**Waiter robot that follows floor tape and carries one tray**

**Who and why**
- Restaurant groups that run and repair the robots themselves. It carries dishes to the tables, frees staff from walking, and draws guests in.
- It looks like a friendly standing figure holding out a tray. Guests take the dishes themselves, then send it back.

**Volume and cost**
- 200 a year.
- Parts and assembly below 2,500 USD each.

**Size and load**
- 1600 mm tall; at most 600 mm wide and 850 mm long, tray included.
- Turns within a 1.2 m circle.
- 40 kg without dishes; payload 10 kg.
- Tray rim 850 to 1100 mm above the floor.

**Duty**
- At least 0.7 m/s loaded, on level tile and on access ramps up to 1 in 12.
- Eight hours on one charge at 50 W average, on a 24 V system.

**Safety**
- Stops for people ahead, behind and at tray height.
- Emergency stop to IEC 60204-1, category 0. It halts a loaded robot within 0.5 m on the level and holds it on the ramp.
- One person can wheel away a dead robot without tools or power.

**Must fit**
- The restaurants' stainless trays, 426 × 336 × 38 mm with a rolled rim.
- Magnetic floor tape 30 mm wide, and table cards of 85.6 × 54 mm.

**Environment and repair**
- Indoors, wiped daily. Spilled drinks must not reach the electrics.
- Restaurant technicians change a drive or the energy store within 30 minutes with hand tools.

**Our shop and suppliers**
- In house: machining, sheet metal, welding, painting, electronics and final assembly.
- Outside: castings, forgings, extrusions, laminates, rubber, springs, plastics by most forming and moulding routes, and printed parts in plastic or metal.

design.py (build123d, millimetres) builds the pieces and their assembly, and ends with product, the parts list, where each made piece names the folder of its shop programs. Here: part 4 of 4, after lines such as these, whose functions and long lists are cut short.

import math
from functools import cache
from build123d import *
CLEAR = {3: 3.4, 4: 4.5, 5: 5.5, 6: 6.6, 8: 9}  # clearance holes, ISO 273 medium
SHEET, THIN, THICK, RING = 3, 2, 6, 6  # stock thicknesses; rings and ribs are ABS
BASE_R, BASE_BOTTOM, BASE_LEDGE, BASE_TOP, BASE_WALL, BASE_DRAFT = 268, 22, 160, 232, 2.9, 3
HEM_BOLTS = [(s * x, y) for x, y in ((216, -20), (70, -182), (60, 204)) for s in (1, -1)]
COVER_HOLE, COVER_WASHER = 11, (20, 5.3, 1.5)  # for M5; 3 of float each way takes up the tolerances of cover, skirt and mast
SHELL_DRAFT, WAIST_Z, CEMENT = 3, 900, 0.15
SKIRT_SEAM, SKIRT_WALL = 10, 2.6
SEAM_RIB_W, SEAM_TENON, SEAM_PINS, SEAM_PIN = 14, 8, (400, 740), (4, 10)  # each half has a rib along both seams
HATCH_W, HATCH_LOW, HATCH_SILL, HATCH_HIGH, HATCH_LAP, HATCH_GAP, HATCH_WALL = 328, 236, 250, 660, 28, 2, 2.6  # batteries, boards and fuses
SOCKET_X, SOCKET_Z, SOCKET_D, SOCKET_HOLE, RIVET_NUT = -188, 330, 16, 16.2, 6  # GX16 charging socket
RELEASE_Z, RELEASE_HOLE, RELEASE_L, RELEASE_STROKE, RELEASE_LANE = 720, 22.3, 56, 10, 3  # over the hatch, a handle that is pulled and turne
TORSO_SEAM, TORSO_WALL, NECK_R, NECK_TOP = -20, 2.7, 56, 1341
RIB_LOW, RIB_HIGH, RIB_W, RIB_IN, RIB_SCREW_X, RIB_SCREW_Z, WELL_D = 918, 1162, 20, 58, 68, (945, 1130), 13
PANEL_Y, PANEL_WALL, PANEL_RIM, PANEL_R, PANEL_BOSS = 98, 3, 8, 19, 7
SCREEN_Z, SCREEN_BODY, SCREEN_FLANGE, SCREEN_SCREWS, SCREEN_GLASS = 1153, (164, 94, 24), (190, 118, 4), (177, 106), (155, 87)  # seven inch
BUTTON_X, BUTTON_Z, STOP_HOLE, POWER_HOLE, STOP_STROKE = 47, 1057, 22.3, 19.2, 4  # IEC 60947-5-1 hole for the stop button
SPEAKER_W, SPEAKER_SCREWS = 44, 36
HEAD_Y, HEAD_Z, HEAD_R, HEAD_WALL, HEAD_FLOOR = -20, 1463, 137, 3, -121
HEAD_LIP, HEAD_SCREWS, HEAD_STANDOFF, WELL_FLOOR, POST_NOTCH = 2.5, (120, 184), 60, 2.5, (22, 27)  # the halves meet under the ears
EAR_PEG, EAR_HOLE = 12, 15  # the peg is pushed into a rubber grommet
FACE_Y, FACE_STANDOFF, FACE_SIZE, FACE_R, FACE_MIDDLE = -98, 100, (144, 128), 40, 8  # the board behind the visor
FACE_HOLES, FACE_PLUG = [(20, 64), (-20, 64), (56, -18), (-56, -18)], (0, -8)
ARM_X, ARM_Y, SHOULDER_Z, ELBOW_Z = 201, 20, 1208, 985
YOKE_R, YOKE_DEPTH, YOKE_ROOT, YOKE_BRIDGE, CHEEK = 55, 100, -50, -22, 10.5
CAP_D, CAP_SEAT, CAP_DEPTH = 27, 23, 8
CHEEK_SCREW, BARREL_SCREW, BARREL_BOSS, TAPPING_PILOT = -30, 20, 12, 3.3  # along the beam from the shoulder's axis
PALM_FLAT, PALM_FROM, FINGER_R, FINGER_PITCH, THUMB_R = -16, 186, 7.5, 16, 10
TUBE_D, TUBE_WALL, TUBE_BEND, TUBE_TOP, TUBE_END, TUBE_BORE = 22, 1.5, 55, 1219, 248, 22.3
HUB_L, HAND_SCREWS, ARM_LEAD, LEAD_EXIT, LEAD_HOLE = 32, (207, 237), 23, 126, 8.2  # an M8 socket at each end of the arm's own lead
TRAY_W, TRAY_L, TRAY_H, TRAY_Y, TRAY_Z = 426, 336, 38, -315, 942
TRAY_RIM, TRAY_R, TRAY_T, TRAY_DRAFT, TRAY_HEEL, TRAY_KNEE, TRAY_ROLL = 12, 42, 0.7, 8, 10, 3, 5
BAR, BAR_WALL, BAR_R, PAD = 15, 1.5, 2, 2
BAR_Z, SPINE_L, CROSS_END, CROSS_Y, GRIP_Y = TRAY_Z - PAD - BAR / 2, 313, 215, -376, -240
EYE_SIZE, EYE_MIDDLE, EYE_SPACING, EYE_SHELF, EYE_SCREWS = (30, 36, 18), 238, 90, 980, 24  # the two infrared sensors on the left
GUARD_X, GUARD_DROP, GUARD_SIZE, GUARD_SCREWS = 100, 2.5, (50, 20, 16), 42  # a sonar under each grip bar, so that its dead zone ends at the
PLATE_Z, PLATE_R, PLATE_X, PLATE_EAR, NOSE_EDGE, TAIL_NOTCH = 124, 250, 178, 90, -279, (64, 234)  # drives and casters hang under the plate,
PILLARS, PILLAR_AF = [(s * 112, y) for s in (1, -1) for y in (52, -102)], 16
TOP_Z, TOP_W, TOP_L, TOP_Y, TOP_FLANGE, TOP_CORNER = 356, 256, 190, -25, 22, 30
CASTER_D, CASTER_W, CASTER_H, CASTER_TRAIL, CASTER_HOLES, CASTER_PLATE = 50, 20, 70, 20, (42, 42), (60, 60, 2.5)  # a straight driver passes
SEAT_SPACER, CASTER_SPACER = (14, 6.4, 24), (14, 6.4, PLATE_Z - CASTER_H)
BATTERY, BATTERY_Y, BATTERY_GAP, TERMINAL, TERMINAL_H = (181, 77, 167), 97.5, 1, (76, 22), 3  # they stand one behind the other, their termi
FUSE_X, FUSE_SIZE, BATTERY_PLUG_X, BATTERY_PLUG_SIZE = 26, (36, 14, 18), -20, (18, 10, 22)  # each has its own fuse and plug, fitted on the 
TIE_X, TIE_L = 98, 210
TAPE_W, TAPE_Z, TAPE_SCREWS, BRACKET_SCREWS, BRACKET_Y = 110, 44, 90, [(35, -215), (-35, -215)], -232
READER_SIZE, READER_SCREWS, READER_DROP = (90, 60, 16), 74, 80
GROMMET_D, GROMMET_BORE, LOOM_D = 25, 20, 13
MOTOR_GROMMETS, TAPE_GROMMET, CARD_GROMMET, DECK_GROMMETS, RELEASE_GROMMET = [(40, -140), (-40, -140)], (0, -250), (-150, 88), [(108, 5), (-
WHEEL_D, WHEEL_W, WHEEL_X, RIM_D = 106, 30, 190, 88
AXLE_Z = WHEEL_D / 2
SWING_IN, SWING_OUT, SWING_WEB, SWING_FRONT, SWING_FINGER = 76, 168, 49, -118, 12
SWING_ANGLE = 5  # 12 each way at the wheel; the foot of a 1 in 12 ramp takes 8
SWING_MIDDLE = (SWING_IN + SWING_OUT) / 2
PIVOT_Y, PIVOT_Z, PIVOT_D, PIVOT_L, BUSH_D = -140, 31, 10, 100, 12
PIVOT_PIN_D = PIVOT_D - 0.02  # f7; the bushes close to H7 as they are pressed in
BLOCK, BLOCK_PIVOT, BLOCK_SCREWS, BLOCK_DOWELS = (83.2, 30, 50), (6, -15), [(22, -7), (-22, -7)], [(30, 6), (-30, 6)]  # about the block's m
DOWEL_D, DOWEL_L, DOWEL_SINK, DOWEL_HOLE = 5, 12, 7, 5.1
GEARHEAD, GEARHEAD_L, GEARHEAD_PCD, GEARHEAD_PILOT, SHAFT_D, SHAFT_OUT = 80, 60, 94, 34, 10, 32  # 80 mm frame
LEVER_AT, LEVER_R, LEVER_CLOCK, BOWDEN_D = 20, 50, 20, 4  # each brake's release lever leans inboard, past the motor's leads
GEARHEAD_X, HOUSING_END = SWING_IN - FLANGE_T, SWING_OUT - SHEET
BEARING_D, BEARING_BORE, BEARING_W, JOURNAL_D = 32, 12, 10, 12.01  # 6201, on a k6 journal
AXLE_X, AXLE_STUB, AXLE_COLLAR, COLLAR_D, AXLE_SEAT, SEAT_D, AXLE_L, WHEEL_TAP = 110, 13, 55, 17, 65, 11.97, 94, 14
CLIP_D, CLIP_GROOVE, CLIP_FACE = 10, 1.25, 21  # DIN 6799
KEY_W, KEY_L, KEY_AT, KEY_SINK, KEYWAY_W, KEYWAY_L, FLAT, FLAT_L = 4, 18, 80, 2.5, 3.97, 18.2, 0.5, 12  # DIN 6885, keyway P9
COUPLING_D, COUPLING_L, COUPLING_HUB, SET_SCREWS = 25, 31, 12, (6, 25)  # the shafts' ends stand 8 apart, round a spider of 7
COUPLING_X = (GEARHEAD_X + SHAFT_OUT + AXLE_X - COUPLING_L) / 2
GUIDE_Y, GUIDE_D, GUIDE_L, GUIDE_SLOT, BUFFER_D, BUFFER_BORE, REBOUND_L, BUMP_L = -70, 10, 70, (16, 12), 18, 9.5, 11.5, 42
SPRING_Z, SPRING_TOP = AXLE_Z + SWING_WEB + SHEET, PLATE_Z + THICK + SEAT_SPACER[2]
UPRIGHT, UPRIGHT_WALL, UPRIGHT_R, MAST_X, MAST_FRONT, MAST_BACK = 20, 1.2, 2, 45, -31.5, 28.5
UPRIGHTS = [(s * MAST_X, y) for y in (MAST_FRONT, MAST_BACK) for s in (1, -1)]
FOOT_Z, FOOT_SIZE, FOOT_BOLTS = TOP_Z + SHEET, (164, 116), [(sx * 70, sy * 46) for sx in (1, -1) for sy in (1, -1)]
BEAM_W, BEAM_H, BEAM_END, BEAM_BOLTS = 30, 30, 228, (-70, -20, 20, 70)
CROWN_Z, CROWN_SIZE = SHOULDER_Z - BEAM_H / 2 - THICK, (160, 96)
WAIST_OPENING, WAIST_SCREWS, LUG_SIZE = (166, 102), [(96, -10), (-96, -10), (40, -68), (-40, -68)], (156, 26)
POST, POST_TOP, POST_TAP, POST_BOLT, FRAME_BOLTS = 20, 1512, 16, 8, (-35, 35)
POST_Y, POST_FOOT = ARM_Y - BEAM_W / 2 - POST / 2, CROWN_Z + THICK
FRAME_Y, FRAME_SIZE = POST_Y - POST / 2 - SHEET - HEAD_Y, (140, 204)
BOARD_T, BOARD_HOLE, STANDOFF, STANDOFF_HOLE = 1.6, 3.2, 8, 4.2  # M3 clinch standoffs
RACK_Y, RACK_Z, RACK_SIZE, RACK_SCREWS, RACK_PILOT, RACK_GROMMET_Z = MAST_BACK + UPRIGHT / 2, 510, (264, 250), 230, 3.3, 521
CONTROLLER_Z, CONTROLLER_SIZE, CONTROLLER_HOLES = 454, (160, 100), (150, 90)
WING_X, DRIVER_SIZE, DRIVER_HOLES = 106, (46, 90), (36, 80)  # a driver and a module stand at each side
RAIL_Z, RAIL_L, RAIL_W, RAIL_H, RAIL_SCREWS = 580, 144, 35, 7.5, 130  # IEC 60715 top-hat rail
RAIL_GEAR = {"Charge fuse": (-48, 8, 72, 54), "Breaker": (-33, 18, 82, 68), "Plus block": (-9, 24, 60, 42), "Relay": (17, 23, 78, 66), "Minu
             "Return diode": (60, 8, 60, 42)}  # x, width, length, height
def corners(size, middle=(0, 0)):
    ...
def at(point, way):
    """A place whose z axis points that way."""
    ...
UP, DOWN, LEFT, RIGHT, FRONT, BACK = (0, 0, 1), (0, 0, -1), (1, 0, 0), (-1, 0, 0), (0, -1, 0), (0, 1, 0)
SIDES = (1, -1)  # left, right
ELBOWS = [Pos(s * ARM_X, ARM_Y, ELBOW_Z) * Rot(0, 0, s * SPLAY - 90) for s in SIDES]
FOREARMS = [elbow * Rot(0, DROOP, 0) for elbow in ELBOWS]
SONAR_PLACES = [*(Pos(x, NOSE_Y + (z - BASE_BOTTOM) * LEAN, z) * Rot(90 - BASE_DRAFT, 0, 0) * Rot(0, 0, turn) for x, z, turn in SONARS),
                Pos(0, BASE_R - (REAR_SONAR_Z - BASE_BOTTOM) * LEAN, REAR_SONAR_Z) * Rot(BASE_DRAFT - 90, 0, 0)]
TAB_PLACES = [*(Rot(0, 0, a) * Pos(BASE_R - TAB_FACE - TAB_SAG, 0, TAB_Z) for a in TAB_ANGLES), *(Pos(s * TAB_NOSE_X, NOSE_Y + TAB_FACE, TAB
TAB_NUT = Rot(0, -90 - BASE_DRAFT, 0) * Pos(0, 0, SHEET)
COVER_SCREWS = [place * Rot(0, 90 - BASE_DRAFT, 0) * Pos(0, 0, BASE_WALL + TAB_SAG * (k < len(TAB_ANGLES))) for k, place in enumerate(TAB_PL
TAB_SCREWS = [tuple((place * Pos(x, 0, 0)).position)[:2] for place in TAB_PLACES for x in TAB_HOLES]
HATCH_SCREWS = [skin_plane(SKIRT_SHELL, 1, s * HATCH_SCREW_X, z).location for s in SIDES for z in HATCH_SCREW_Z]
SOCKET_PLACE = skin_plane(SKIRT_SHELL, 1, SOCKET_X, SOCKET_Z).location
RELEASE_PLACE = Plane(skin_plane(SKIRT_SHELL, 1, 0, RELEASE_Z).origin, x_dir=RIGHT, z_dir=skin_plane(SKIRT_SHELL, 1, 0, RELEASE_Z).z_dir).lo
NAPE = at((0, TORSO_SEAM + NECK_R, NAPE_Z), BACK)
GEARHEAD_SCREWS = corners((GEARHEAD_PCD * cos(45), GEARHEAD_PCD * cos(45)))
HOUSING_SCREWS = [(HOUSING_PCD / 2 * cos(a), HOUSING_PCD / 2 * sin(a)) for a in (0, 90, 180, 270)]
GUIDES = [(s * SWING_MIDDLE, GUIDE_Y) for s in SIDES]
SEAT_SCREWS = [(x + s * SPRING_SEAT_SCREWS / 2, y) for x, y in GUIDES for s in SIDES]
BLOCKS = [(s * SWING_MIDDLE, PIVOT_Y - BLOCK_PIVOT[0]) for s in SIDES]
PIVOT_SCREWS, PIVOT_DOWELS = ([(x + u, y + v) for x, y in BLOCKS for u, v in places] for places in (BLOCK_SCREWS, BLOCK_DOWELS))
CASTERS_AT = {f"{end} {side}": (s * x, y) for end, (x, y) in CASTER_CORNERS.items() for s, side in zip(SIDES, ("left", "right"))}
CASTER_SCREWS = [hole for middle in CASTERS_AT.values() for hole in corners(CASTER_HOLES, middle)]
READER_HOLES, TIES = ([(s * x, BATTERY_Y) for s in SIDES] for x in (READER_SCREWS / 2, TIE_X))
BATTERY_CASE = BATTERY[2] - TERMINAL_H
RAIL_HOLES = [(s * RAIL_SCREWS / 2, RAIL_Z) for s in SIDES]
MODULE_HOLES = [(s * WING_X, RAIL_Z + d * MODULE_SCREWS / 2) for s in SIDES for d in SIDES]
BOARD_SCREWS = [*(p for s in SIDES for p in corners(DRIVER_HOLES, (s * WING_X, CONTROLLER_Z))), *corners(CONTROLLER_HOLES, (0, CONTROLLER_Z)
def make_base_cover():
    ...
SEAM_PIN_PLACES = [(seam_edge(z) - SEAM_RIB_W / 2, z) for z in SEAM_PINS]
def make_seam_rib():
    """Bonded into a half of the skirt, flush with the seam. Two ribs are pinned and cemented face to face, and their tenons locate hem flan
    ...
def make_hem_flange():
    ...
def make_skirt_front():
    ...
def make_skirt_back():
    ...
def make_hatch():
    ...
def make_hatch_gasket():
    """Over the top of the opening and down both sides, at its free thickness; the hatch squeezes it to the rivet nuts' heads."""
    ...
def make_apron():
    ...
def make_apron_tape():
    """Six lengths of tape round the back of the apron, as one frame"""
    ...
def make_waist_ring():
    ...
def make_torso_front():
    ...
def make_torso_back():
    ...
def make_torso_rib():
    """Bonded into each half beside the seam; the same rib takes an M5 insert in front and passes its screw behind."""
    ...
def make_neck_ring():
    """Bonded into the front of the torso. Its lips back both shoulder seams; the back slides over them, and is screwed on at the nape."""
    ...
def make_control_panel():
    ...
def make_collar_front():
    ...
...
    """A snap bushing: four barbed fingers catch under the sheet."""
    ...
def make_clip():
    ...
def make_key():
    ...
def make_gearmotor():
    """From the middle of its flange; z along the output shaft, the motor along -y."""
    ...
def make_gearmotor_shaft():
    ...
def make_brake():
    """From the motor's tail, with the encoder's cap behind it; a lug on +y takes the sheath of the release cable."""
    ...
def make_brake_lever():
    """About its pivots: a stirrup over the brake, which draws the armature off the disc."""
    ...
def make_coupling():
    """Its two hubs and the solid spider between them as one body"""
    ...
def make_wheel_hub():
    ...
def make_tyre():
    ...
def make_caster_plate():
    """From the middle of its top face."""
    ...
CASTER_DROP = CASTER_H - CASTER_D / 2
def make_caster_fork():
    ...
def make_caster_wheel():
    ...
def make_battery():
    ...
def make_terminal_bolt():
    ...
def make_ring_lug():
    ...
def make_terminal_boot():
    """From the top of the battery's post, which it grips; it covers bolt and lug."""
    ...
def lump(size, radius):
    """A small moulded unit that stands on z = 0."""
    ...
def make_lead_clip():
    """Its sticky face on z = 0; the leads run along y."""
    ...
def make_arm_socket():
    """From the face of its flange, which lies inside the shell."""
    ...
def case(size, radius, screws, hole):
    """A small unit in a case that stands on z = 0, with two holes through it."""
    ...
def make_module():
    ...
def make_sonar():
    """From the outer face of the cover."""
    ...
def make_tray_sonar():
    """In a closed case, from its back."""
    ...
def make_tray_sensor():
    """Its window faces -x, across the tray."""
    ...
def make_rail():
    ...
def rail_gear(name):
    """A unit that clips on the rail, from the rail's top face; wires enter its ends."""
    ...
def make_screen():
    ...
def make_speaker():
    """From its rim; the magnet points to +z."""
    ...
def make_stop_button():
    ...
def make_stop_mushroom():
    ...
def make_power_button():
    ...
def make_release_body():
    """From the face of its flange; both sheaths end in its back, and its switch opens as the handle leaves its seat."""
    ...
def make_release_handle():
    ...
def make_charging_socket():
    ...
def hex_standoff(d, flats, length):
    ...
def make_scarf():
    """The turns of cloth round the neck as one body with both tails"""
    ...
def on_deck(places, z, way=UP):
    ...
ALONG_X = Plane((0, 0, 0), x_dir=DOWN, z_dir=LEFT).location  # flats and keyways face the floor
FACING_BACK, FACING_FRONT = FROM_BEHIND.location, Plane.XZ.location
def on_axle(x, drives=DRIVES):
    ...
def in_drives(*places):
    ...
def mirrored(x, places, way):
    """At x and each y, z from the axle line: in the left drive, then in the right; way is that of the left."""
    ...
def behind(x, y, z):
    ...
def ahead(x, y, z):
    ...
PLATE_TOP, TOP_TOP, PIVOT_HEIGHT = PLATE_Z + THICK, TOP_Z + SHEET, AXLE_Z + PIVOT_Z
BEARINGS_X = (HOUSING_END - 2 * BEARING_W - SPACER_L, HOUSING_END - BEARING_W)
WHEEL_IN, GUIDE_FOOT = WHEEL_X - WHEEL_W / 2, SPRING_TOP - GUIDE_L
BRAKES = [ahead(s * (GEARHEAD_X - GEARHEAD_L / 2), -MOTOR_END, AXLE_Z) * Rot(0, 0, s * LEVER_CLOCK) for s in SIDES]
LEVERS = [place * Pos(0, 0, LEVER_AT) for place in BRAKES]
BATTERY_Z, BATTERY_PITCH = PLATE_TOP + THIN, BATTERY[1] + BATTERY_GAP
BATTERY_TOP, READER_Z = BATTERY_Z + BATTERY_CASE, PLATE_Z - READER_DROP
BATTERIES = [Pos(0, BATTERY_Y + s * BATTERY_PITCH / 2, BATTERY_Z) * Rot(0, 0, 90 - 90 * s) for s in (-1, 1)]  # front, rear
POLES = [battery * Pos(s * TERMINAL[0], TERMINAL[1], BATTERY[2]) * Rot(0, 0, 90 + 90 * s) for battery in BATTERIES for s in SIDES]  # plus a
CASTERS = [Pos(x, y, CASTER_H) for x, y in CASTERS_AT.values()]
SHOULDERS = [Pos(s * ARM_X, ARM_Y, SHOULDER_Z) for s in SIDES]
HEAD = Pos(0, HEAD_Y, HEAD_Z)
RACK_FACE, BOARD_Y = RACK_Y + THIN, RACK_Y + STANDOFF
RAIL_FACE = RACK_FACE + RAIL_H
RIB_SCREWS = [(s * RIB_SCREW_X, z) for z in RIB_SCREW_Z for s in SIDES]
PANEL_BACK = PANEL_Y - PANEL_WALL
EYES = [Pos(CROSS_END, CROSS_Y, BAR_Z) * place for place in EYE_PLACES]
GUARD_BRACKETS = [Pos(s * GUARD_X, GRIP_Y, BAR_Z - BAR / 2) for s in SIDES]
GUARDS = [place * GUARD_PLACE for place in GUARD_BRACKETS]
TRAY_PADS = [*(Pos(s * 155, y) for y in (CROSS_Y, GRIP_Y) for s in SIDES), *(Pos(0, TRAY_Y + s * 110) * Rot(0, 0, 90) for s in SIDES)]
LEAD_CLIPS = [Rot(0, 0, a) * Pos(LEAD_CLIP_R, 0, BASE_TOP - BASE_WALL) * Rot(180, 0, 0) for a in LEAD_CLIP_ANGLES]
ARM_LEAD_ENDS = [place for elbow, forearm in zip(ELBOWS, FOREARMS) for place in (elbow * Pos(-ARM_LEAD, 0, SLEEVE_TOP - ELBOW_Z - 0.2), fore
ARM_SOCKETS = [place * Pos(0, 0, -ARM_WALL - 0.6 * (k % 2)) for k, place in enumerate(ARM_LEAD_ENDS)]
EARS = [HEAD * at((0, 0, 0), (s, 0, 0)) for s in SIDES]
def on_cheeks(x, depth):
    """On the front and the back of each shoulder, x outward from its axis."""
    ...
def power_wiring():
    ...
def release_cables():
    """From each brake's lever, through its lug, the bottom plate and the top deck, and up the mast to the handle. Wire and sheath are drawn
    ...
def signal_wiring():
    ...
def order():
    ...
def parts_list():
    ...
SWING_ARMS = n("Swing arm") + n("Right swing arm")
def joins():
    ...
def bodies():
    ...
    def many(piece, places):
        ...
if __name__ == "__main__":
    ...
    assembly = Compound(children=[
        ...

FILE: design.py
        *many(clinch_nut(6), on_deck(CASTER_SCREWS + PIVOT_SCREWS, PLATE_TOP) + on_deck(SEAT_SCREWS, PLATE_Z, DOWN) + on_deck(FOOT_BOLTS, TOP_Z, DOWN)),  # Clinch nut
        *many(ring(*CASTER_SPACER), on_deck(CASTER_SCREWS, CASTER_H)),  # Caster spacer
        *many(ring(*SEAT_SPACER), on_deck(SEAT_SCREWS, PLATE_TOP)),  # Spacer
        *many(make_caster_plate(), CASTERS),  # Caster plate
        *many(make_caster_fork(), CASTERS),  # Caster fork
        *many(make_caster_wheel(), [c * Pos(0, CASTER_TRAIL, -CASTER_DROP) * ALONG_X for c in CASTERS]),  # Caster wheel
        *many(cap_screw(6, 70), on_deck(CASTER_SCREWS, CASTER_H - CASTER_PLATE[2], DOWN)),  # Caster screw
        *many(make_cover_tab(), TAB_PLACES),  # Cover tab
        *many(clinch_nut(5), [place * TAB_NUT for place in TAB_PLACES]),  # Cover nut
        *many(button_screw(5, 20), on_deck(TAB_SCREWS, PLATE_Z - SHEET, DOWN)),  # Tab screw
        *many(lock_nut(5), on_deck(TAB_SCREWS, PLATE_TOP)),  # Tab nut
        Pos(0, BRACKET_Y, PLATE_Z) * make_tape_bracket(),  # Tape bracket-1
        *many(button_screw(5, 20), on_deck(BRACKET_SCREWS, PLATE_Z - SHEET, DOWN)),  # Bracket screw
        *many(lock_nut(5), on_deck(BRACKET_SCREWS, PLATE_TOP)),  # Bracket nut
        ahead(0, BRACKET_Y - SHEET, TAPE_Z) * case((TAPE_W, 40, 17), 3, TAPE_SCREWS, CLEAR[4]),  # Tape sensor-1
        *many(cap_screw(4, 30), [ahead(s * TAPE_SCREWS / 2, BRACKET_Y - SHEET - 17, TAPE_Z) for s in SIDES]),  # Tape screw
        *many(lock_nut(4), [behind(s * TAPE_SCREWS / 2, BRACKET_Y, TAPE_Z) for s in SIDES]),  # Tape nut
        *many(hex_standoff(4, 7, READER_DROP), on_deck(READER_HOLES, PLATE_Z, DOWN)),  # Reader standoff
        Pos(0, BATTERY_Y, READER_Z - READER_SIZE[2]) * case(READER_SIZE, 6, READER_SCREWS, CLEAR[4]),  # Card reader-1
        *many(button_screw(4, 25), on_deck(READER_HOLES, READER_Z - READER_SIZE[2], DOWN)),  # Reader screw

        Pos(0, 0, AXLE_Z) * make_swing_arm(),  # Swing arm-1
        Pos(0, 0, AXLE_Z) * make_right_swing_arm(),  # Right swing arm-1
        *many(flanged(PIVOT_D + 0.04, BUSH_D + 0.04, 6.5, 18, 1), mirrored(SWING_IN + SHEET, [(PIVOT_Y, PIVOT_Z)], LEFT) + mirrored(SWING_OUT - SHEET, [(PIVOT_Y, PIVOT_Z)], RIGHT)),  # Pivot bush
        *many(make_pivot_block(), on_deck(BLOCKS, PLATE_Z - BLOCK[2] / 2)),  # Pivot block
        *many(dowel(DOWEL_D, DOWEL_L), on_deck(PIVOT_DOWELS, PLATE_Z - DOWEL_SINK)),  # Block dowel
        *many(dowel(PIVOT_PIN_D, PIVOT_L), mirrored(SWING_MIDDLE - PIVOT_L / 2, [(PIVOT_Y, PIVOT_Z)], LEFT)),  # Pivot pin
        *many(set_screw(6, 16), [ahead(x, PIVOT_Y - PIVOT_PIN_D / 2 - 16, PIVOT_HEIGHT) for x, _ in BLOCKS]),  # Pivot set screw
        *many(cap_screw(6, 60), on_deck(PIVOT_SCREWS, PLATE_Z - BLOCK[2], DOWN)),  # Pivot screw
        *many(make_gearmotor(), [place * Rot(0, 0, 90 - 90 * s) for place, s in zip(on_axle(GEARHEAD_X), SIDES)]),  # Gearmotor
        *many(make_gearmotor_shaft(), on_axle(GEARHEAD_X)),  # Gearmotor shaft
        *many(make_brake(), BRAKES),  # Brake
        *many(make_brake_lever(), LEVERS),  # Brake lever
        *many(cap_screw(5, 20), mirrored(SWING_IN + SHEET, GEARHEAD_SCREWS, LEFT)),  # Gearhead screw
        *many(make_coupling(), on_axle(COUPLING_X)),  # Coupling
        *many(set_screw(5, 8), in_drives(*(at((COUPLING_X + x, 0, FLAT - SHAFT_D / 2 - 8), DOWN) for x in SET_SCREWS))),  # Set screw
        *many(make_axle(), on_axle(AXLE_X)),  # Axle
        *many(ring(18.4, BEARING_BORE, BEARING_W), in_drives(*(Pos(x, 0, 0) * ALONG_X for x in BEARINGS_X))),  # Bearing inner ring
        *many(ring(BEARING_D, 18.6, BEARING_W), in_drives(*(Pos(x, 0, 0) * ALONG_X for x in BEARINGS_X))),  # Bearing outer ring
        *many(make_bearing_spacer(), on_axle(BEARINGS_X[0] + BEARING_W)),  # Bearing spacer
        *many(make_clip(), on_axle(AXLE_X + CLIP_FACE - 1.2)),  # Axle clip
        *many(make_bearing_housing(), on_axle(GEARHEAD_X)),  # Bearing housing
        *many(button_screw(4, 12), in_drives(*(at((SWING_OUT, y, z), LEFT) for y, z in HOUSING_SCREWS))),  # Housing screw
        *many(make_key(), in_drives(Pos(AXLE_X + KEY_AT, 0, KEY_SINK - BEARING_BORE / 2 - KEY_W))),  # Key
        *many(make_wheel_hub(), on_axle(WHEEL_IN)),  # Wheel hub
        *many(make_tyre(), on_axle(WHEEL_IN)),  # Tyre
        *many(ring(18, 5.5, 2), on_axle(WHEEL_IN + WHEEL_W)),  # Wheel washer
        *many(button_screw(5, 12), on_axle(WHEEL_IN + WHEEL_W + 2)),  # Wheel screw
        *many(make_spring_seat(), on_deck(GUIDES, SPRING_TOP)),  # Spring seat
        *many(cap_screw(6, 40), on_deck(SEAT_SCREWS, SPRING_TOP + THICK)),  # Seat screw
        *many(make_guide_rod(), on_deck(GUIDES, GUIDE_FOOT)),  # Guide rod
        *many(ring(18, 5.5, 2), on_deck(GUIDES, GUIDE_FOOT, DOWN)),  # Guide washer
        *many(cap_screw(5, 12), on_deck(GUIDES, SPRING_TOP + THICK) + on_deck(GUIDES, GUIDE_FOOT - 2, DOWN)),  # Guide screw
        *many(make_rebound_buffer(), on_deck(GUIDES, GUIDE_FOOT)),  # Rebound buffer
        *many(make_bump_buffer(), on_deck(GUIDES, SPRING_TOP - BUMP_L)),  # Bump buffer
        *many(make_spring(), on_deck(GUIDES, SPRING_Z)),  # Spring

        *many(make_upper_pillar(), on_deck(PILLARS, PLATE_TOP)),  # Upper pillar
        *many(cap_screw(8, 20), on_deck(PILLARS, PLATE_Z, DOWN) + on_deck(PILLARS, TOP_TOP)),  # Pillar screw
        Pos(0, BATTERY_Y, PLATE_TOP) * make_battery_tray(),  # Battery tray-1
        *many(stud(6, TIE_L), on_deck(TIES, PLATE_Z - 7 + TIE_L)),  # Tie rod
        *many(hex_nut(6, 10, 5.2), on_deck(TIES, PLATE_Z, DOWN) + [place * Rot(0, 0, 90) for place in on_deck(TIES, BATTERY_Z)]),  # Deck nut
        *many(make_battery(), BATTERIES),  # Battery
        *many(make_ring_lug(), POLES),  # Ring lug
        *many(make_terminal_bolt(), [pole * Pos(0, 0, 1) for pole in POLES]),  # Terminal bolt
        *many(make_terminal_boot(), POLES),  # Terminal boot
        *many(lump(FUSE_SIZE, 3), [battery * Pos(FUSE_X, TERMINAL[1], BATTERY_CASE) for battery in BATTERIES]),  # Fuse holder
        *many(lump(BATTERY_PLUG_SIZE, 2), [battery * Pos(BATTERY_PLUG_X, TERMINAL[1], BATTERY_CASE) for battery in BATTERIES]),  # Battery plug
        Pos(0, BATTERY_Y, BATTERY_TOP) * make_battery_pad(),  # Battery pad-1
        Pos(0, BATTERY_Y, BATTERY_TOP + SHEET) * make_battery_strap(),  # Battery strap-1
        *many(make_wing_nut(), on_deck(TIES, BATTERY_TOP + 2 * SHEET)),  # Strap nut
        Pos(0, TOP_Y, TOP_Z) * make_top_deck(),  # Top deck-1
        *many(snap_grommet(SHEET), on_deck([*DECK_GROMMETS, RELEASE_GROMMET], TOP_TOP)),  # Grommet

        Pos(0, 0, FOOT_Z) * make_mast_foot(),  # Mast foot-1
        *many(cap_screw(6, 16), on_deck(FOOT_BOLTS, FOOT_Z + THICK)),  # Foot screw
        *many(make_upright(), [Plane((x, y, FOOT_Z + THICK), x_dir=UP, z_dir=BACK).location for x, y in UPRIGHTS]),  # Upright
        Pos(0, 0, WAIST_Z - SHEET) * make_waist_plate(),  # Waist plate-1
        *many(clinch_nut(5), on_deck(WAIST_SCREWS, WAIST_Z - SHEET, DOWN)),  # Waist nut
        *many(make_torso_lug(), [behind(0, TORSO_SEAM - SHEET / 2, z) for z in RIB_SCREW_Z]),  # Torso lug
        Pos(0, 0, CROWN_Z) * make_mast_crown(),  # Mast crown-1
        Pos(0, ARM_Y, SHOULDER_Z) * make_shoulder_beam(),  # Shoulder beam-1
        *many(washer(6), on_deck([(x, ARM_Y) for x in BEAM_BOLTS], SHOULDER_Z + BEAM_H / 2)),  # Beam washer
        *many(cap_screw(6, 40), on_deck([(x, ARM_Y) for x in BEAM_BOLTS], SHOULDER_Z + BEAM_H / 2 + 1.6)),  # Beam screw
        Pos(0, 0, WAIST_Z) * rubber_grommet(LOOM_D, GROMMET_D, SHEET),  # Loom grommet-1

        behind(0, RACK_Y, RACK_Z) * make_board_rack(),  # Board rack-1
        *many(tapping_screw(4.2, 9.5), [behind(x, RACK_FACE, z) for x, z in corners((2 * MAST_X, RACK_SCREWS), (0, RACK_Z))]),  # Rack screw
        behind(0, RACK_FACE, RACK_GROMMET_Z) * rubber_grommet(LOOM_D, GROMMET_D, THIN),  # Rack grommet-1
        *many(ring(STANDOFF_HOLE, 3, STANDOFF), [behind(x, RACK_Y, z) for x, z in BOARD_SCREWS]),  # Standoff
        *many(clinch_nut(3), [ahead(x, RACK_Y, z) for x, z in MODULE_HOLES]),  # Module nut
        behind(0, BOARD_Y, CONTROLLER_Z) * make_controller_board(),  # Controller board-1
        *many(make_driver_board(), [behind(s * WING_X, BOARD_Y, CONTROLLER_Z) for s in SIDES]),  # Driver board
        behind(WING_X, RACK_FACE, RAIL_Z) * Rot(0, 0, 90) * make_module(),  # Voice module-1
        behind(-WING_X, RACK_FACE, RAIL_Z) * Rot(0, 0, 90) * make_module(),  # Radio module-1
        *many(button_screw(3, 6), [behind(x, BOARD_Y + BOARD_T, z) for x, z in BOARD_SCREWS] + [behind(x, RACK_FACE + 2, z) for x, z in MODULE_HOLES]),  # Board screw
        *many(button_screw(3, 6), [HEAD * ahead(x, FACE_Y - BOARD_T, z) for x, z in FACE_HOLES]),  # Board screw
        behind(0, RACK_FACE, RAIL_Z) * make_rail(),  # Rail-1
        *many(button_screw(4, 10), [behind(x, RACK_FACE + 1, z) for x, z in RAIL_HOLES]),  # Rail screw
        *many(lock_nut(4), [ahead(x, RACK_Y, z) for x, z in RAIL_HOLES]),  # Rail nut
        behind(RAIL_GEAR["Charge fuse"][0], RAIL_FACE, RAIL_Z) * rail_gear("Charge fuse"),  # Charge fuse-1
        behind(RAIL_GEAR["Breaker"][0], RAIL_FACE, RAIL_Z) * rail_gear("Breaker"),  # Breaker-1
        behind(RAIL_GEAR["Plus block"][0], RAIL_FACE, RAIL_Z) * rail_gear("Plus block"),  # Plus block-1
        behind(RAIL_GEAR["Relay"][0], RAIL_FACE, RAIL_Z) * rail_gear("Relay"),  # Relay-1
        behind(RAIL_GEAR["Minus block"][0], RAIL_FACE, RAIL_Z) * rail_gear("Minus block"),  # Minus block-1
        behind(RAIL_GEAR["Return diode"][0], RAIL_FACE, RAIL_Z) * rail_gear("Return diode"),  # Return diode-1

        Pos() * make_base_cover(),  # Base cover-1
        *many(ring(*COVER_WASHER), COVER_SCREWS),  # Cover washer
        *many(button_screw(5, 12), [place * Pos(0, 0, COVER_WASHER[2]) for place in COVER_SCREWS]),  # Cover screw
        *many(make_lead_clip(), LEAD_CLIPS),  # Lead clip
        *many(make_sonar(), SONAR_PLACES),  # Sonar
        Pos(0, 0, BASE_TOP) * make_hem_flange(),  # Hem flange-1
        *many(insert(6), on_deck(HEM_BOLTS, BASE_TOP, DOWN)),  # Hem insert
        *many(washer(6), on_deck(HEM_BOLTS, BASE_TOP - BASE_WALL, DOWN)),  # Hem washer
        *many(cap_screw(6, 12), on_deck(HEM_BOLTS, BASE_TOP - BASE_WALL - 1.6, DOWN)),  # Hem bolt
        Pos() * make_skirt_front(),  # Skirt front-1
        Pos() * make_skirt_back(),  # Skirt back-1
        *many(make_seam_rib(), [Pos(0, SKIRT_SEAM + d * (CEMENT + RING) / 2, 0) * Rot(0, 0, 90 - 90 * s) * ahead(0, RING / 2, 0) for d in (-1, 1) for s in SIDES]),  # Seam rib
        *many(dowel(*SEAM_PIN), [behind(s * x, SKIRT_SEAM - SEAM_PIN[1] / 2, z) for s in SIDES for x, z in SEAM_PIN_PLACES]),  # Seam pin
        Pos() * make_apron_tape(),  # Apron tape-1
        Pos() * make_apron(),  # Apron-1
        Pos() * make_hatch_gasket(),  # Hatch gasket-1
        Pos() * make_hatch(),  # Hatch-1
        *many(flanged(4, RIVET_NUT, 10, 9, HATCH_GAP - 0.05), HATCH_SCREWS),  # Rivet nut
        *many(button_screw(4, 12), [place * Pos(0, 0, HATCH_GAP + HATCH_WALL) for place in HATCH_SCREWS]),  # Hatch screw
        SOCKET_PLACE * make_charging_socket(),  # Charging socket-1
        SOCKET_PLACE * Pos(0, 0, -SKIRT_WALL - 3.2) * hex_nut(SOCKET_D, 19, 3),  # Socket nut-1
        RELEASE_PLACE * make_release_body(),  # Release body-1
        RELEASE_PLACE * make_release_handle(),  # Release handle-1
        RELEASE_PLACE * Pos(0, 0, -SKIRT_WALL - 4.45) * hex_nut(22, 26, 4),  # Release nut-1
        Pos(0, 0, WAIST_Z) * make_waist_ring(),  # Waist ring-1
        *many(washer(5), on_deck(WAIST_SCREWS, WAIST_Z + RING)),  # Waist washer
        *many(button_screw(5, 12), on_deck(WAIST_SCREWS, WAIST_Z + RING + 1)),  # Waist screw

        Pos() * make_torso_front(),  # Torso front-1
        Pos() * make_torso_back(),  # Torso back-1
        *many(make_torso_rib(), [Pos(0, TORSO_SEAM + d * (SHEET + RING) / 2, RIB_LOW) * Rot(0, 0, 90 - 90 * s) * ahead(0, RING / 2, 0) for d in (-1, 1) for s in SIDES]),  # Torso rib
        *many(insert(5), [behind(x, TORSO_SEAM - SHEET / 2, z) for x in (RIB_SCREW_X, -RIB_SCREW_X) for z in RIB_SCREW_Z]),  # Rib insert
        *many(washer(5), [behind(x, TORSO_SEAM + SHEET / 2 + RING, z) for x, z in RIB_SCREWS]),  # Torso washer
        *many(cap_screw(5, 16), [behind(x, TORSO_SEAM + SHEET / 2 + RING + 1, z) for x, z in RIB_SCREWS]),  # Torso screw
        Pos() * make_neck_ring(),  # Neck ring-1
        NAPE * tapping_screw(4.2, 13),  # Nape screw-1
        Pos() * make_control_panel(),  # Control panel-1
        behind(0, PANEL_Y, SCREEN_Z) * make_screen(),  # Screen-1
        *many(tapping_screw(2.9, 13), [behind(x, PANEL_Y + SCREEN_FLANGE[2], z) for x, z in corners(SCREEN_SCREWS, (0, SCREEN_Z))]),  # Screen screw
        behind(BUTTON_X, PANEL_Y, BUTTON_Z) * make_stop_button(),  # Stop button-1
        behind(BUTTON_X, PANEL_Y, BUTTON_Z) * make_stop_mushroom(),  # Stop mushroom-1
        ahead(BUTTON_X, PANEL_BACK, BUTTON_Z) * hex_nut(22, 26, 4),  # Stop nut-1
        behind(-BUTTON_X, PANEL_Y, BUTTON_Z) * make_power_button(),  # Power button-1
        ahead(-BUTTON_X, PANEL_BACK, BUTTON_Z) * hex_nut(19, 22, 3),  # Power nut-1
        ahead(0, PANEL_BACK - PANEL_BOSS, BUTTON_Z) * make_speaker(),  # Speaker-1
        *many(tapping_screw(2.9, 9.5), [ahead(x, PANEL_BACK - PANEL_BOSS - 2.5, z) for x, z in corners((SPEAKER_SCREWS, SPEAKER_SCREWS), (0, BUTTON_Z))]),  # Speaker screw
        Pos() * make_collar_front(),  # Collar front-1
        Pos() * make_collar_back(),  # Collar back-1
        Pos() * make_scarf(),  # Scarf-1

        *many(make_barrel_a(), [SHOULDERS[0] * FACING_FRONT, SHOULDERS[1] * FACING_BACK]),  # Barrel A
        *many(make_barrel_b(), [SHOULDERS[0] * FACING_BACK, SHOULDERS[1] * FACING_FRONT]),  # Barrel B
        *many(make_yoke_a(), [SHOULDERS[0] * FACING_FRONT, SHOULDERS[1] * FACING_BACK]),  # Yoke A
        *many(make_yoke_b(), [SHOULDERS[0] * FACING_BACK, SHOULDERS[1] * FACING_FRONT]),  # Yoke B
        *many(pan_screw(4, 35), on_cheeks(BARREL_SCREW, YOKE_DEPTH / 2 - CHEEK - 0.05)),  # Barrel screw
        *many(pan_screw(4, 45), on_cheeks(CHEEK_SCREW, YOKE_DEPTH / 2)),  # Cheek screw
        *many(tapping_screw(4.2, 13), on_cheeks(0, YOKE_DEPTH / 2 - CAP_DEPTH)),  # Yoke screw
        *many(make_shoulder_cap(), on_cheeks(0, YOKE_DEPTH / 2)),  # Shoulder cap
        *many(cap_screw(5, 20), [place * behind(0, BEAM_W / 2, 0) for place in SHOULDERS]),  # Arm screw
        ELBOWS[0] * make_left_arm_tube(),  # Left arm tube-1
        ELBOWS[1] * make_right_arm_tube(),  # Right arm tube-1
        *many(make_tube_plug(), [place * Pos(TUBE_END, 0, 0) * Rot(0, -90, 0) for place in FOREARMS] + [Pos(s * ARM_X, ARM_Y, TUBE_TOP) * Rot(0, 180, 0) for s in SIDES]),  # Tube plug
        *many(make_upper_arm(), ELBOWS),  # Upper arm
        *many(make_forearm(), FOREARMS),  # Forearm
        *many(make_arm_socket(), ARM_SOCKETS),  # Arm socket
        *many(hex_nut(8, 10, 2.5), ARM_LEAD_ENDS),  # Arm socket nut
        FOREARMS[0] * make_left_hand(),  # Left hand-1
        FOREARMS[1] * make_right_hand(),  # Right hand-1
        *many(button_screw(5, 25), [place * at((x, s * (PALM_FLAT - SHEET), 0), (0, -s, 0)) for place, s in zip(FOREARMS, SIDES) for x in HAND_SCREWS]),  # Hand screw

        *many(make_hand_plate(), [place * ahead(0, s * (PALM_FLAT - SHEET / 2) + SHEET / 2, 0) for place, s in zip(FOREARMS, SIDES)]),  # Hand plate
        Pos(0, TRAY_Y - SPINE_L / 2, BAR_Z) * Rot(0, 0, 90) * make_spine(),  # Spine-1

        *many(make_cross_bar(), [Pos(s * BAR / 2, CROSS_Y, BAR_Z) * Rot(0, 0, 90 - 90 * s) for s in SIDES]),  # Cross bar
        *many(make_grip_bar(), [Pos(s * BAR / 2, GRIP_Y, BAR_Z) * Rot(0, 90 - 90 * s, 0) for s in SIDES]),  # Grip bar
        *many(make_end_stop(), [ahead(0, TRAY_Y - SPINE_L / 2, BAR_Z - BAR / 2 - 2), behind(0, TRAY_Y + SPINE_L / 2, BAR_Z - BAR / 2 - 2)]),  # End stop
        Pos(-CROSS_END, CROSS_Y, BAR_Z - BAR / 2 - 2) * Rot(0, 0, -90) * FACING_FRONT * make_side_stop(),  # Side stop-1
        Pos(CROSS_END, CROSS_Y, BAR_Z) * make_sensor_shelf(),  # Sensor shelf-1
        *many(make_tray_sensor(), EYES),  # Tray sensor
        *many(button_screw(3, 10), [place * at((2, s * EYE_SCREWS / 2, -SHEET), DOWN) for place in EYES for s in SIDES]),  # Sensor screw
        *many(make_sonar_bracket(), GUARD_BRACKETS),  # Sonar bracket
        *many(make_tray_sonar(), GUARDS),  # Tray sonar
        *many(button_screw(3, 10), [place * at((s * GUARD_SCREWS / 2, GUARD_DROP, -SHEET), DOWN) for place in GUARDS for s in SIDES]),  # Sonar screw
        *many(make_tray_pad(), [Pos(0, 0, TRAY_Z - PAD) * place for place in TRAY_PADS]),  # Tray pad
        Pos(0, TRAY_Y, TRAY_Z) * make_tray(),  # Tray-1

        Pos(0, POST_Y, POST_FOOT) * make_head_post(),  # Head post-1
        at((0, POST_Y, CROWN_Z), DOWN) * cap_screw(8, 20),  # Post screw-1
        behind(0, ARM_Y + BEAM_W / 2, SHOULDER_Z + POST_BOLT) * cap_screw(5, 45),  # Post bolt-1
        HEAD * ahead(0, FRAME_Y + SHEET, 0) * make_head_frame(),  # Head frame-1
        *many(cap_screw(5, 16), [HEAD * ahead(0, FRAME_Y, z) for z in FRAME_BOLTS]),  # Frame bolt
        *many(hex_standoff(3, 5.5, FACE_STANDOFF), [HEAD * ahead(x, FRAME_Y, z) for x, z in FACE_HOLES]),  # Face standoff
        HEAD * ahead(0, FACE_Y, 0) * make_face_board(),  # Face board-1
        HEAD * make_helmet_front(),  # Helmet front-1
        *many(insert(4), [HEAD * behind(x, FRAME_Y - HEAD_STANDOFF, z) for x, z in corners(HEAD_SCREWS)]),  # Helmet insert
        *many(hex_standoff(4, 7, HEAD_STANDOFF), [HEAD * behind(x, FRAME_Y - HEAD_STANDOFF, z) for x, z in corners(HEAD_SCREWS)]),  # Helmet standoff
        HEAD * make_visor(),  # Visor-1
        *many(rubber_grommet(11, EAR_HOLE, HEAD_WALL), [place * Pos(0, 0, HEAD_R - 0.2) for place in EARS]),  # Ear grommet
        *many(make_ear(), EARS),  # Ear
        HEAD * make_helmet_back(),  # Helmet back-1
        *many(cap_screw(4, 12), [HEAD * behind(x, FRAME_Y + SHEET + WELL_FLOOR, z) for x, z in corners(HEAD_SCREWS)]),  # Helmet screw
    ])

    wheels, lever_ratio = list(zip((1, 2), SIDES, ("left", "right"))), math.degrees(1 / LEVER_R)
    product = {
        "name": "Tape-guided waiter robot with one tray",
        "yearly": 200,
        "pieces": parts_list(),
        "bodies": bodies(),
        "joins": joins(),
        "joints": [
            *({"name": f"{side} suspension", "type": "hinge", "on": "frame", "moves": f"{side} swing arm", "at": [s * SWING_MIDDLE, PIVOT_Y, PIVOT_HEIGHT], "axis": [1, 0, 0],
               "range": [-SWING_ANGLE, SWING_ANGLE], "holds_by": "load"} for _, s, side in wheels),
            *({"name": f"{side} wheel", "type": "hinge", "on": f"{side} swing arm", "moves": f"{side} wheel", "at": [s * WHEEL_X, 0, AXLE_Z], "axis": [1, 0, 0]} for _, s, side in wheels),
            *({"name": f"{end} swivel", "type": "hinge", "on": "frame", "moves": f"{end} fork", "at": [x, y, CASTER_H - 6], "axis": [0, 0, 1]} for end, (x, y) in CASTERS_AT.items()),
            *({"name": f"{end} caster", "type": "hinge", "on": f"{end} fork", "moves": f"{end} caster wheel", "at": [x, y + CASTER_TRAIL, CASTER_D / 2], "axis": [1, 0, 0]}
              for end, (x, y) in CASTERS_AT.items()),
            {"name": "stop", "type": "slide", "on": "frame", "moves": "stop mushroom", "at": [BUTTON_X, PANEL_Y + 5, BUTTON_Z], "axis": [0, -1, 0], "range": [0, STOP_STROKE],
             "holds_by": ["Stop button-1", "Stop mushroom-1"]},
            {"name": "brake release", "type": "slide", "on": "frame", "moves": "release handle", "at": list(RELEASE_PLACE.position), "axis": list(RELEASE_PLACE.z_axis.direction), "range": [0, RELEASE_STROKE],
             "holds_by": ["Release body-1", "Release handle-1"]},
            *({"name": f"{side} brake lever", "type": "hinge", "on": f"{side} swing arm", "moves": f"{side} brake lever", "at": list(LEVERS[k - 1].position), "axis": list(-LEVERS[k - 1].x_axis.direction),
               "range": [0, RELEASE_STROKE * lever_ratio]} for k, _, side in wheels),
        ],
        "couples": [{"follows": f"{side} brake lever", "drive": "brake release", "ratio": lever_ratio, "cable": True} for _, _, side in wheels],
        "stops": [{"joint": f"{side} suspension", "at": angle, "between": [SWING_ARMS[k - 1], f"{buffer}-{k}"]}
                  for k, _, side in wheels for angle, buffer in ((-SWING_ANGLE, "Rebound buffer"), (SWING_ANGLE, "Bump buffer"))],
        "springs": [{"copy": f"Spring-{k}", "from": [f"{side} swing arm", [*GUIDES[k - 1], SPRING_Z]], "to": ["frame", [*GUIDES[k - 1], SPRING_TOP]]} for k, _, side in wheels],
        # 40 W at 3000 rpm, through 20:1 at 70 %; the peak is what the driver's current limit gives
        "drives": [{"joint": f"{side} wheel", "by": [f"Gearmotor-{k}", f"Gearmotor shaft-{k}"], "rated": 1.75, "peak": 3, "speed": 900, "brake": True} for k, _, side in wheels],
        "rolls": {"along": [0, -1, 0], "wheels": [["left wheel", "Tyre-1"], ["right wheel", "Tyre-2"], *([f"{end} caster", f"Caster wheel-{k}"] for k, end in enumerate(CASTERS_AT, 1))]},
        "tools": [{"on": "Tray-1", "at": [0, TRAY_Y, TRAY_Z + TRAY_T], "payload_kg": 10}],
        "carries": [{"on": ["Tray-1"], "newtons": 100}],
        # Rails
        #   24 V, 10 A: two batteries in series, each with its own 15 A fuse and plug; breaker, plus and minus blocks
        #   Charging, 3 A: socket, 5 A fuse, the breaker's battery side; the charger's plug earths the third contact, and the controller then keeps the relay open
        #   24 V motor rail, 7.4 A peak: plus block, relay contact, both drivers
        #     The return diode lies across the contact, its cathode at the plus block: with the relay open, what the motors generate goes back to the batteries, and nothing reaches the drivers
        #   24 V logic rail, 1.1 A peak, 2 A fuse: plus block, power button, controller, face board, stop loop
        #   24 V stop loop, 0.45 A: the release handle's switch, the stop button, then the relay's coil and both brakes; with the button pressed, the power off or a lead broken, the drives are cut and the springs apply the brakes
        #     The handle frees both brakes by its cables, so that a stopped or dead robot can be wheeled away; while it is out, its switch keeps the drives cut
        #     The loop also keeps both drivers awake: once it opens, their bridges are open too, and neither drive nor short the motors
        #   12 V, 1 A from the controller's converter: screen, tape sensor, card reader
        #   5 V, 1 A from the controller's converter, 0.25 A drawn: its processor, sonars, tray sensors, Hall encoders and radio module
        #   5 V, 2 A from a converter of its own, 1.25 A peak: the voice module and its speaker
        # Each motor and its brake: a four-core lead to its DRV8874 driver (3.7 A limit); its Hall encoder: a four-core lead to the driver
        # Each driver: a nine-core lead to the controller, with the brake's output, the Hall signals and the motor's current
        # The sonars stop it short of an obstacle; it has no bumper. On a level floor the motors' current tells a block too, but not on a ramp
        # Tape sensor (ten cores) and card reader: a lead each to the controller's lower sockets; the four sonars of the base: one harness in the cover, plugged in there through the hatch
        # Screen, stop button, release switch, power button, face board, voice and radio modules: a lead each to its upper sockets; the speaker hangs on the voice module
        # Tray sensors (left) and tray sonars (right): a plug at the wrist, the arm's own lead, a plug at the shoulder, a lead to the controller
        # No two sockets of the controller are alike, except those of the two drivers, so that no lead can be plugged into a wrong supply
        # A lead of several cores is drawn as one cable, without the plug on its end
        "cables": power_wiring() + signal_wiring() + release_cables(),
        "order": order(),
        "show": [{"light": True, "seconds": 0.5}, {"move": {"roll": 600}, "seconds": 2.5}, {"light": True, "seconds": 1},
                 {"move": {f"{end} swivel": 180 for end in CASTERS_AT}, "seconds": 0.6}, {"move": {"roll": 0}, "seconds": 2}],
        "spec": {"size": [None, None, HEAD_Z + HEAD_R], "grams": 40000, "volts": 24, "watts": 50, "run_hours": 8},
    }
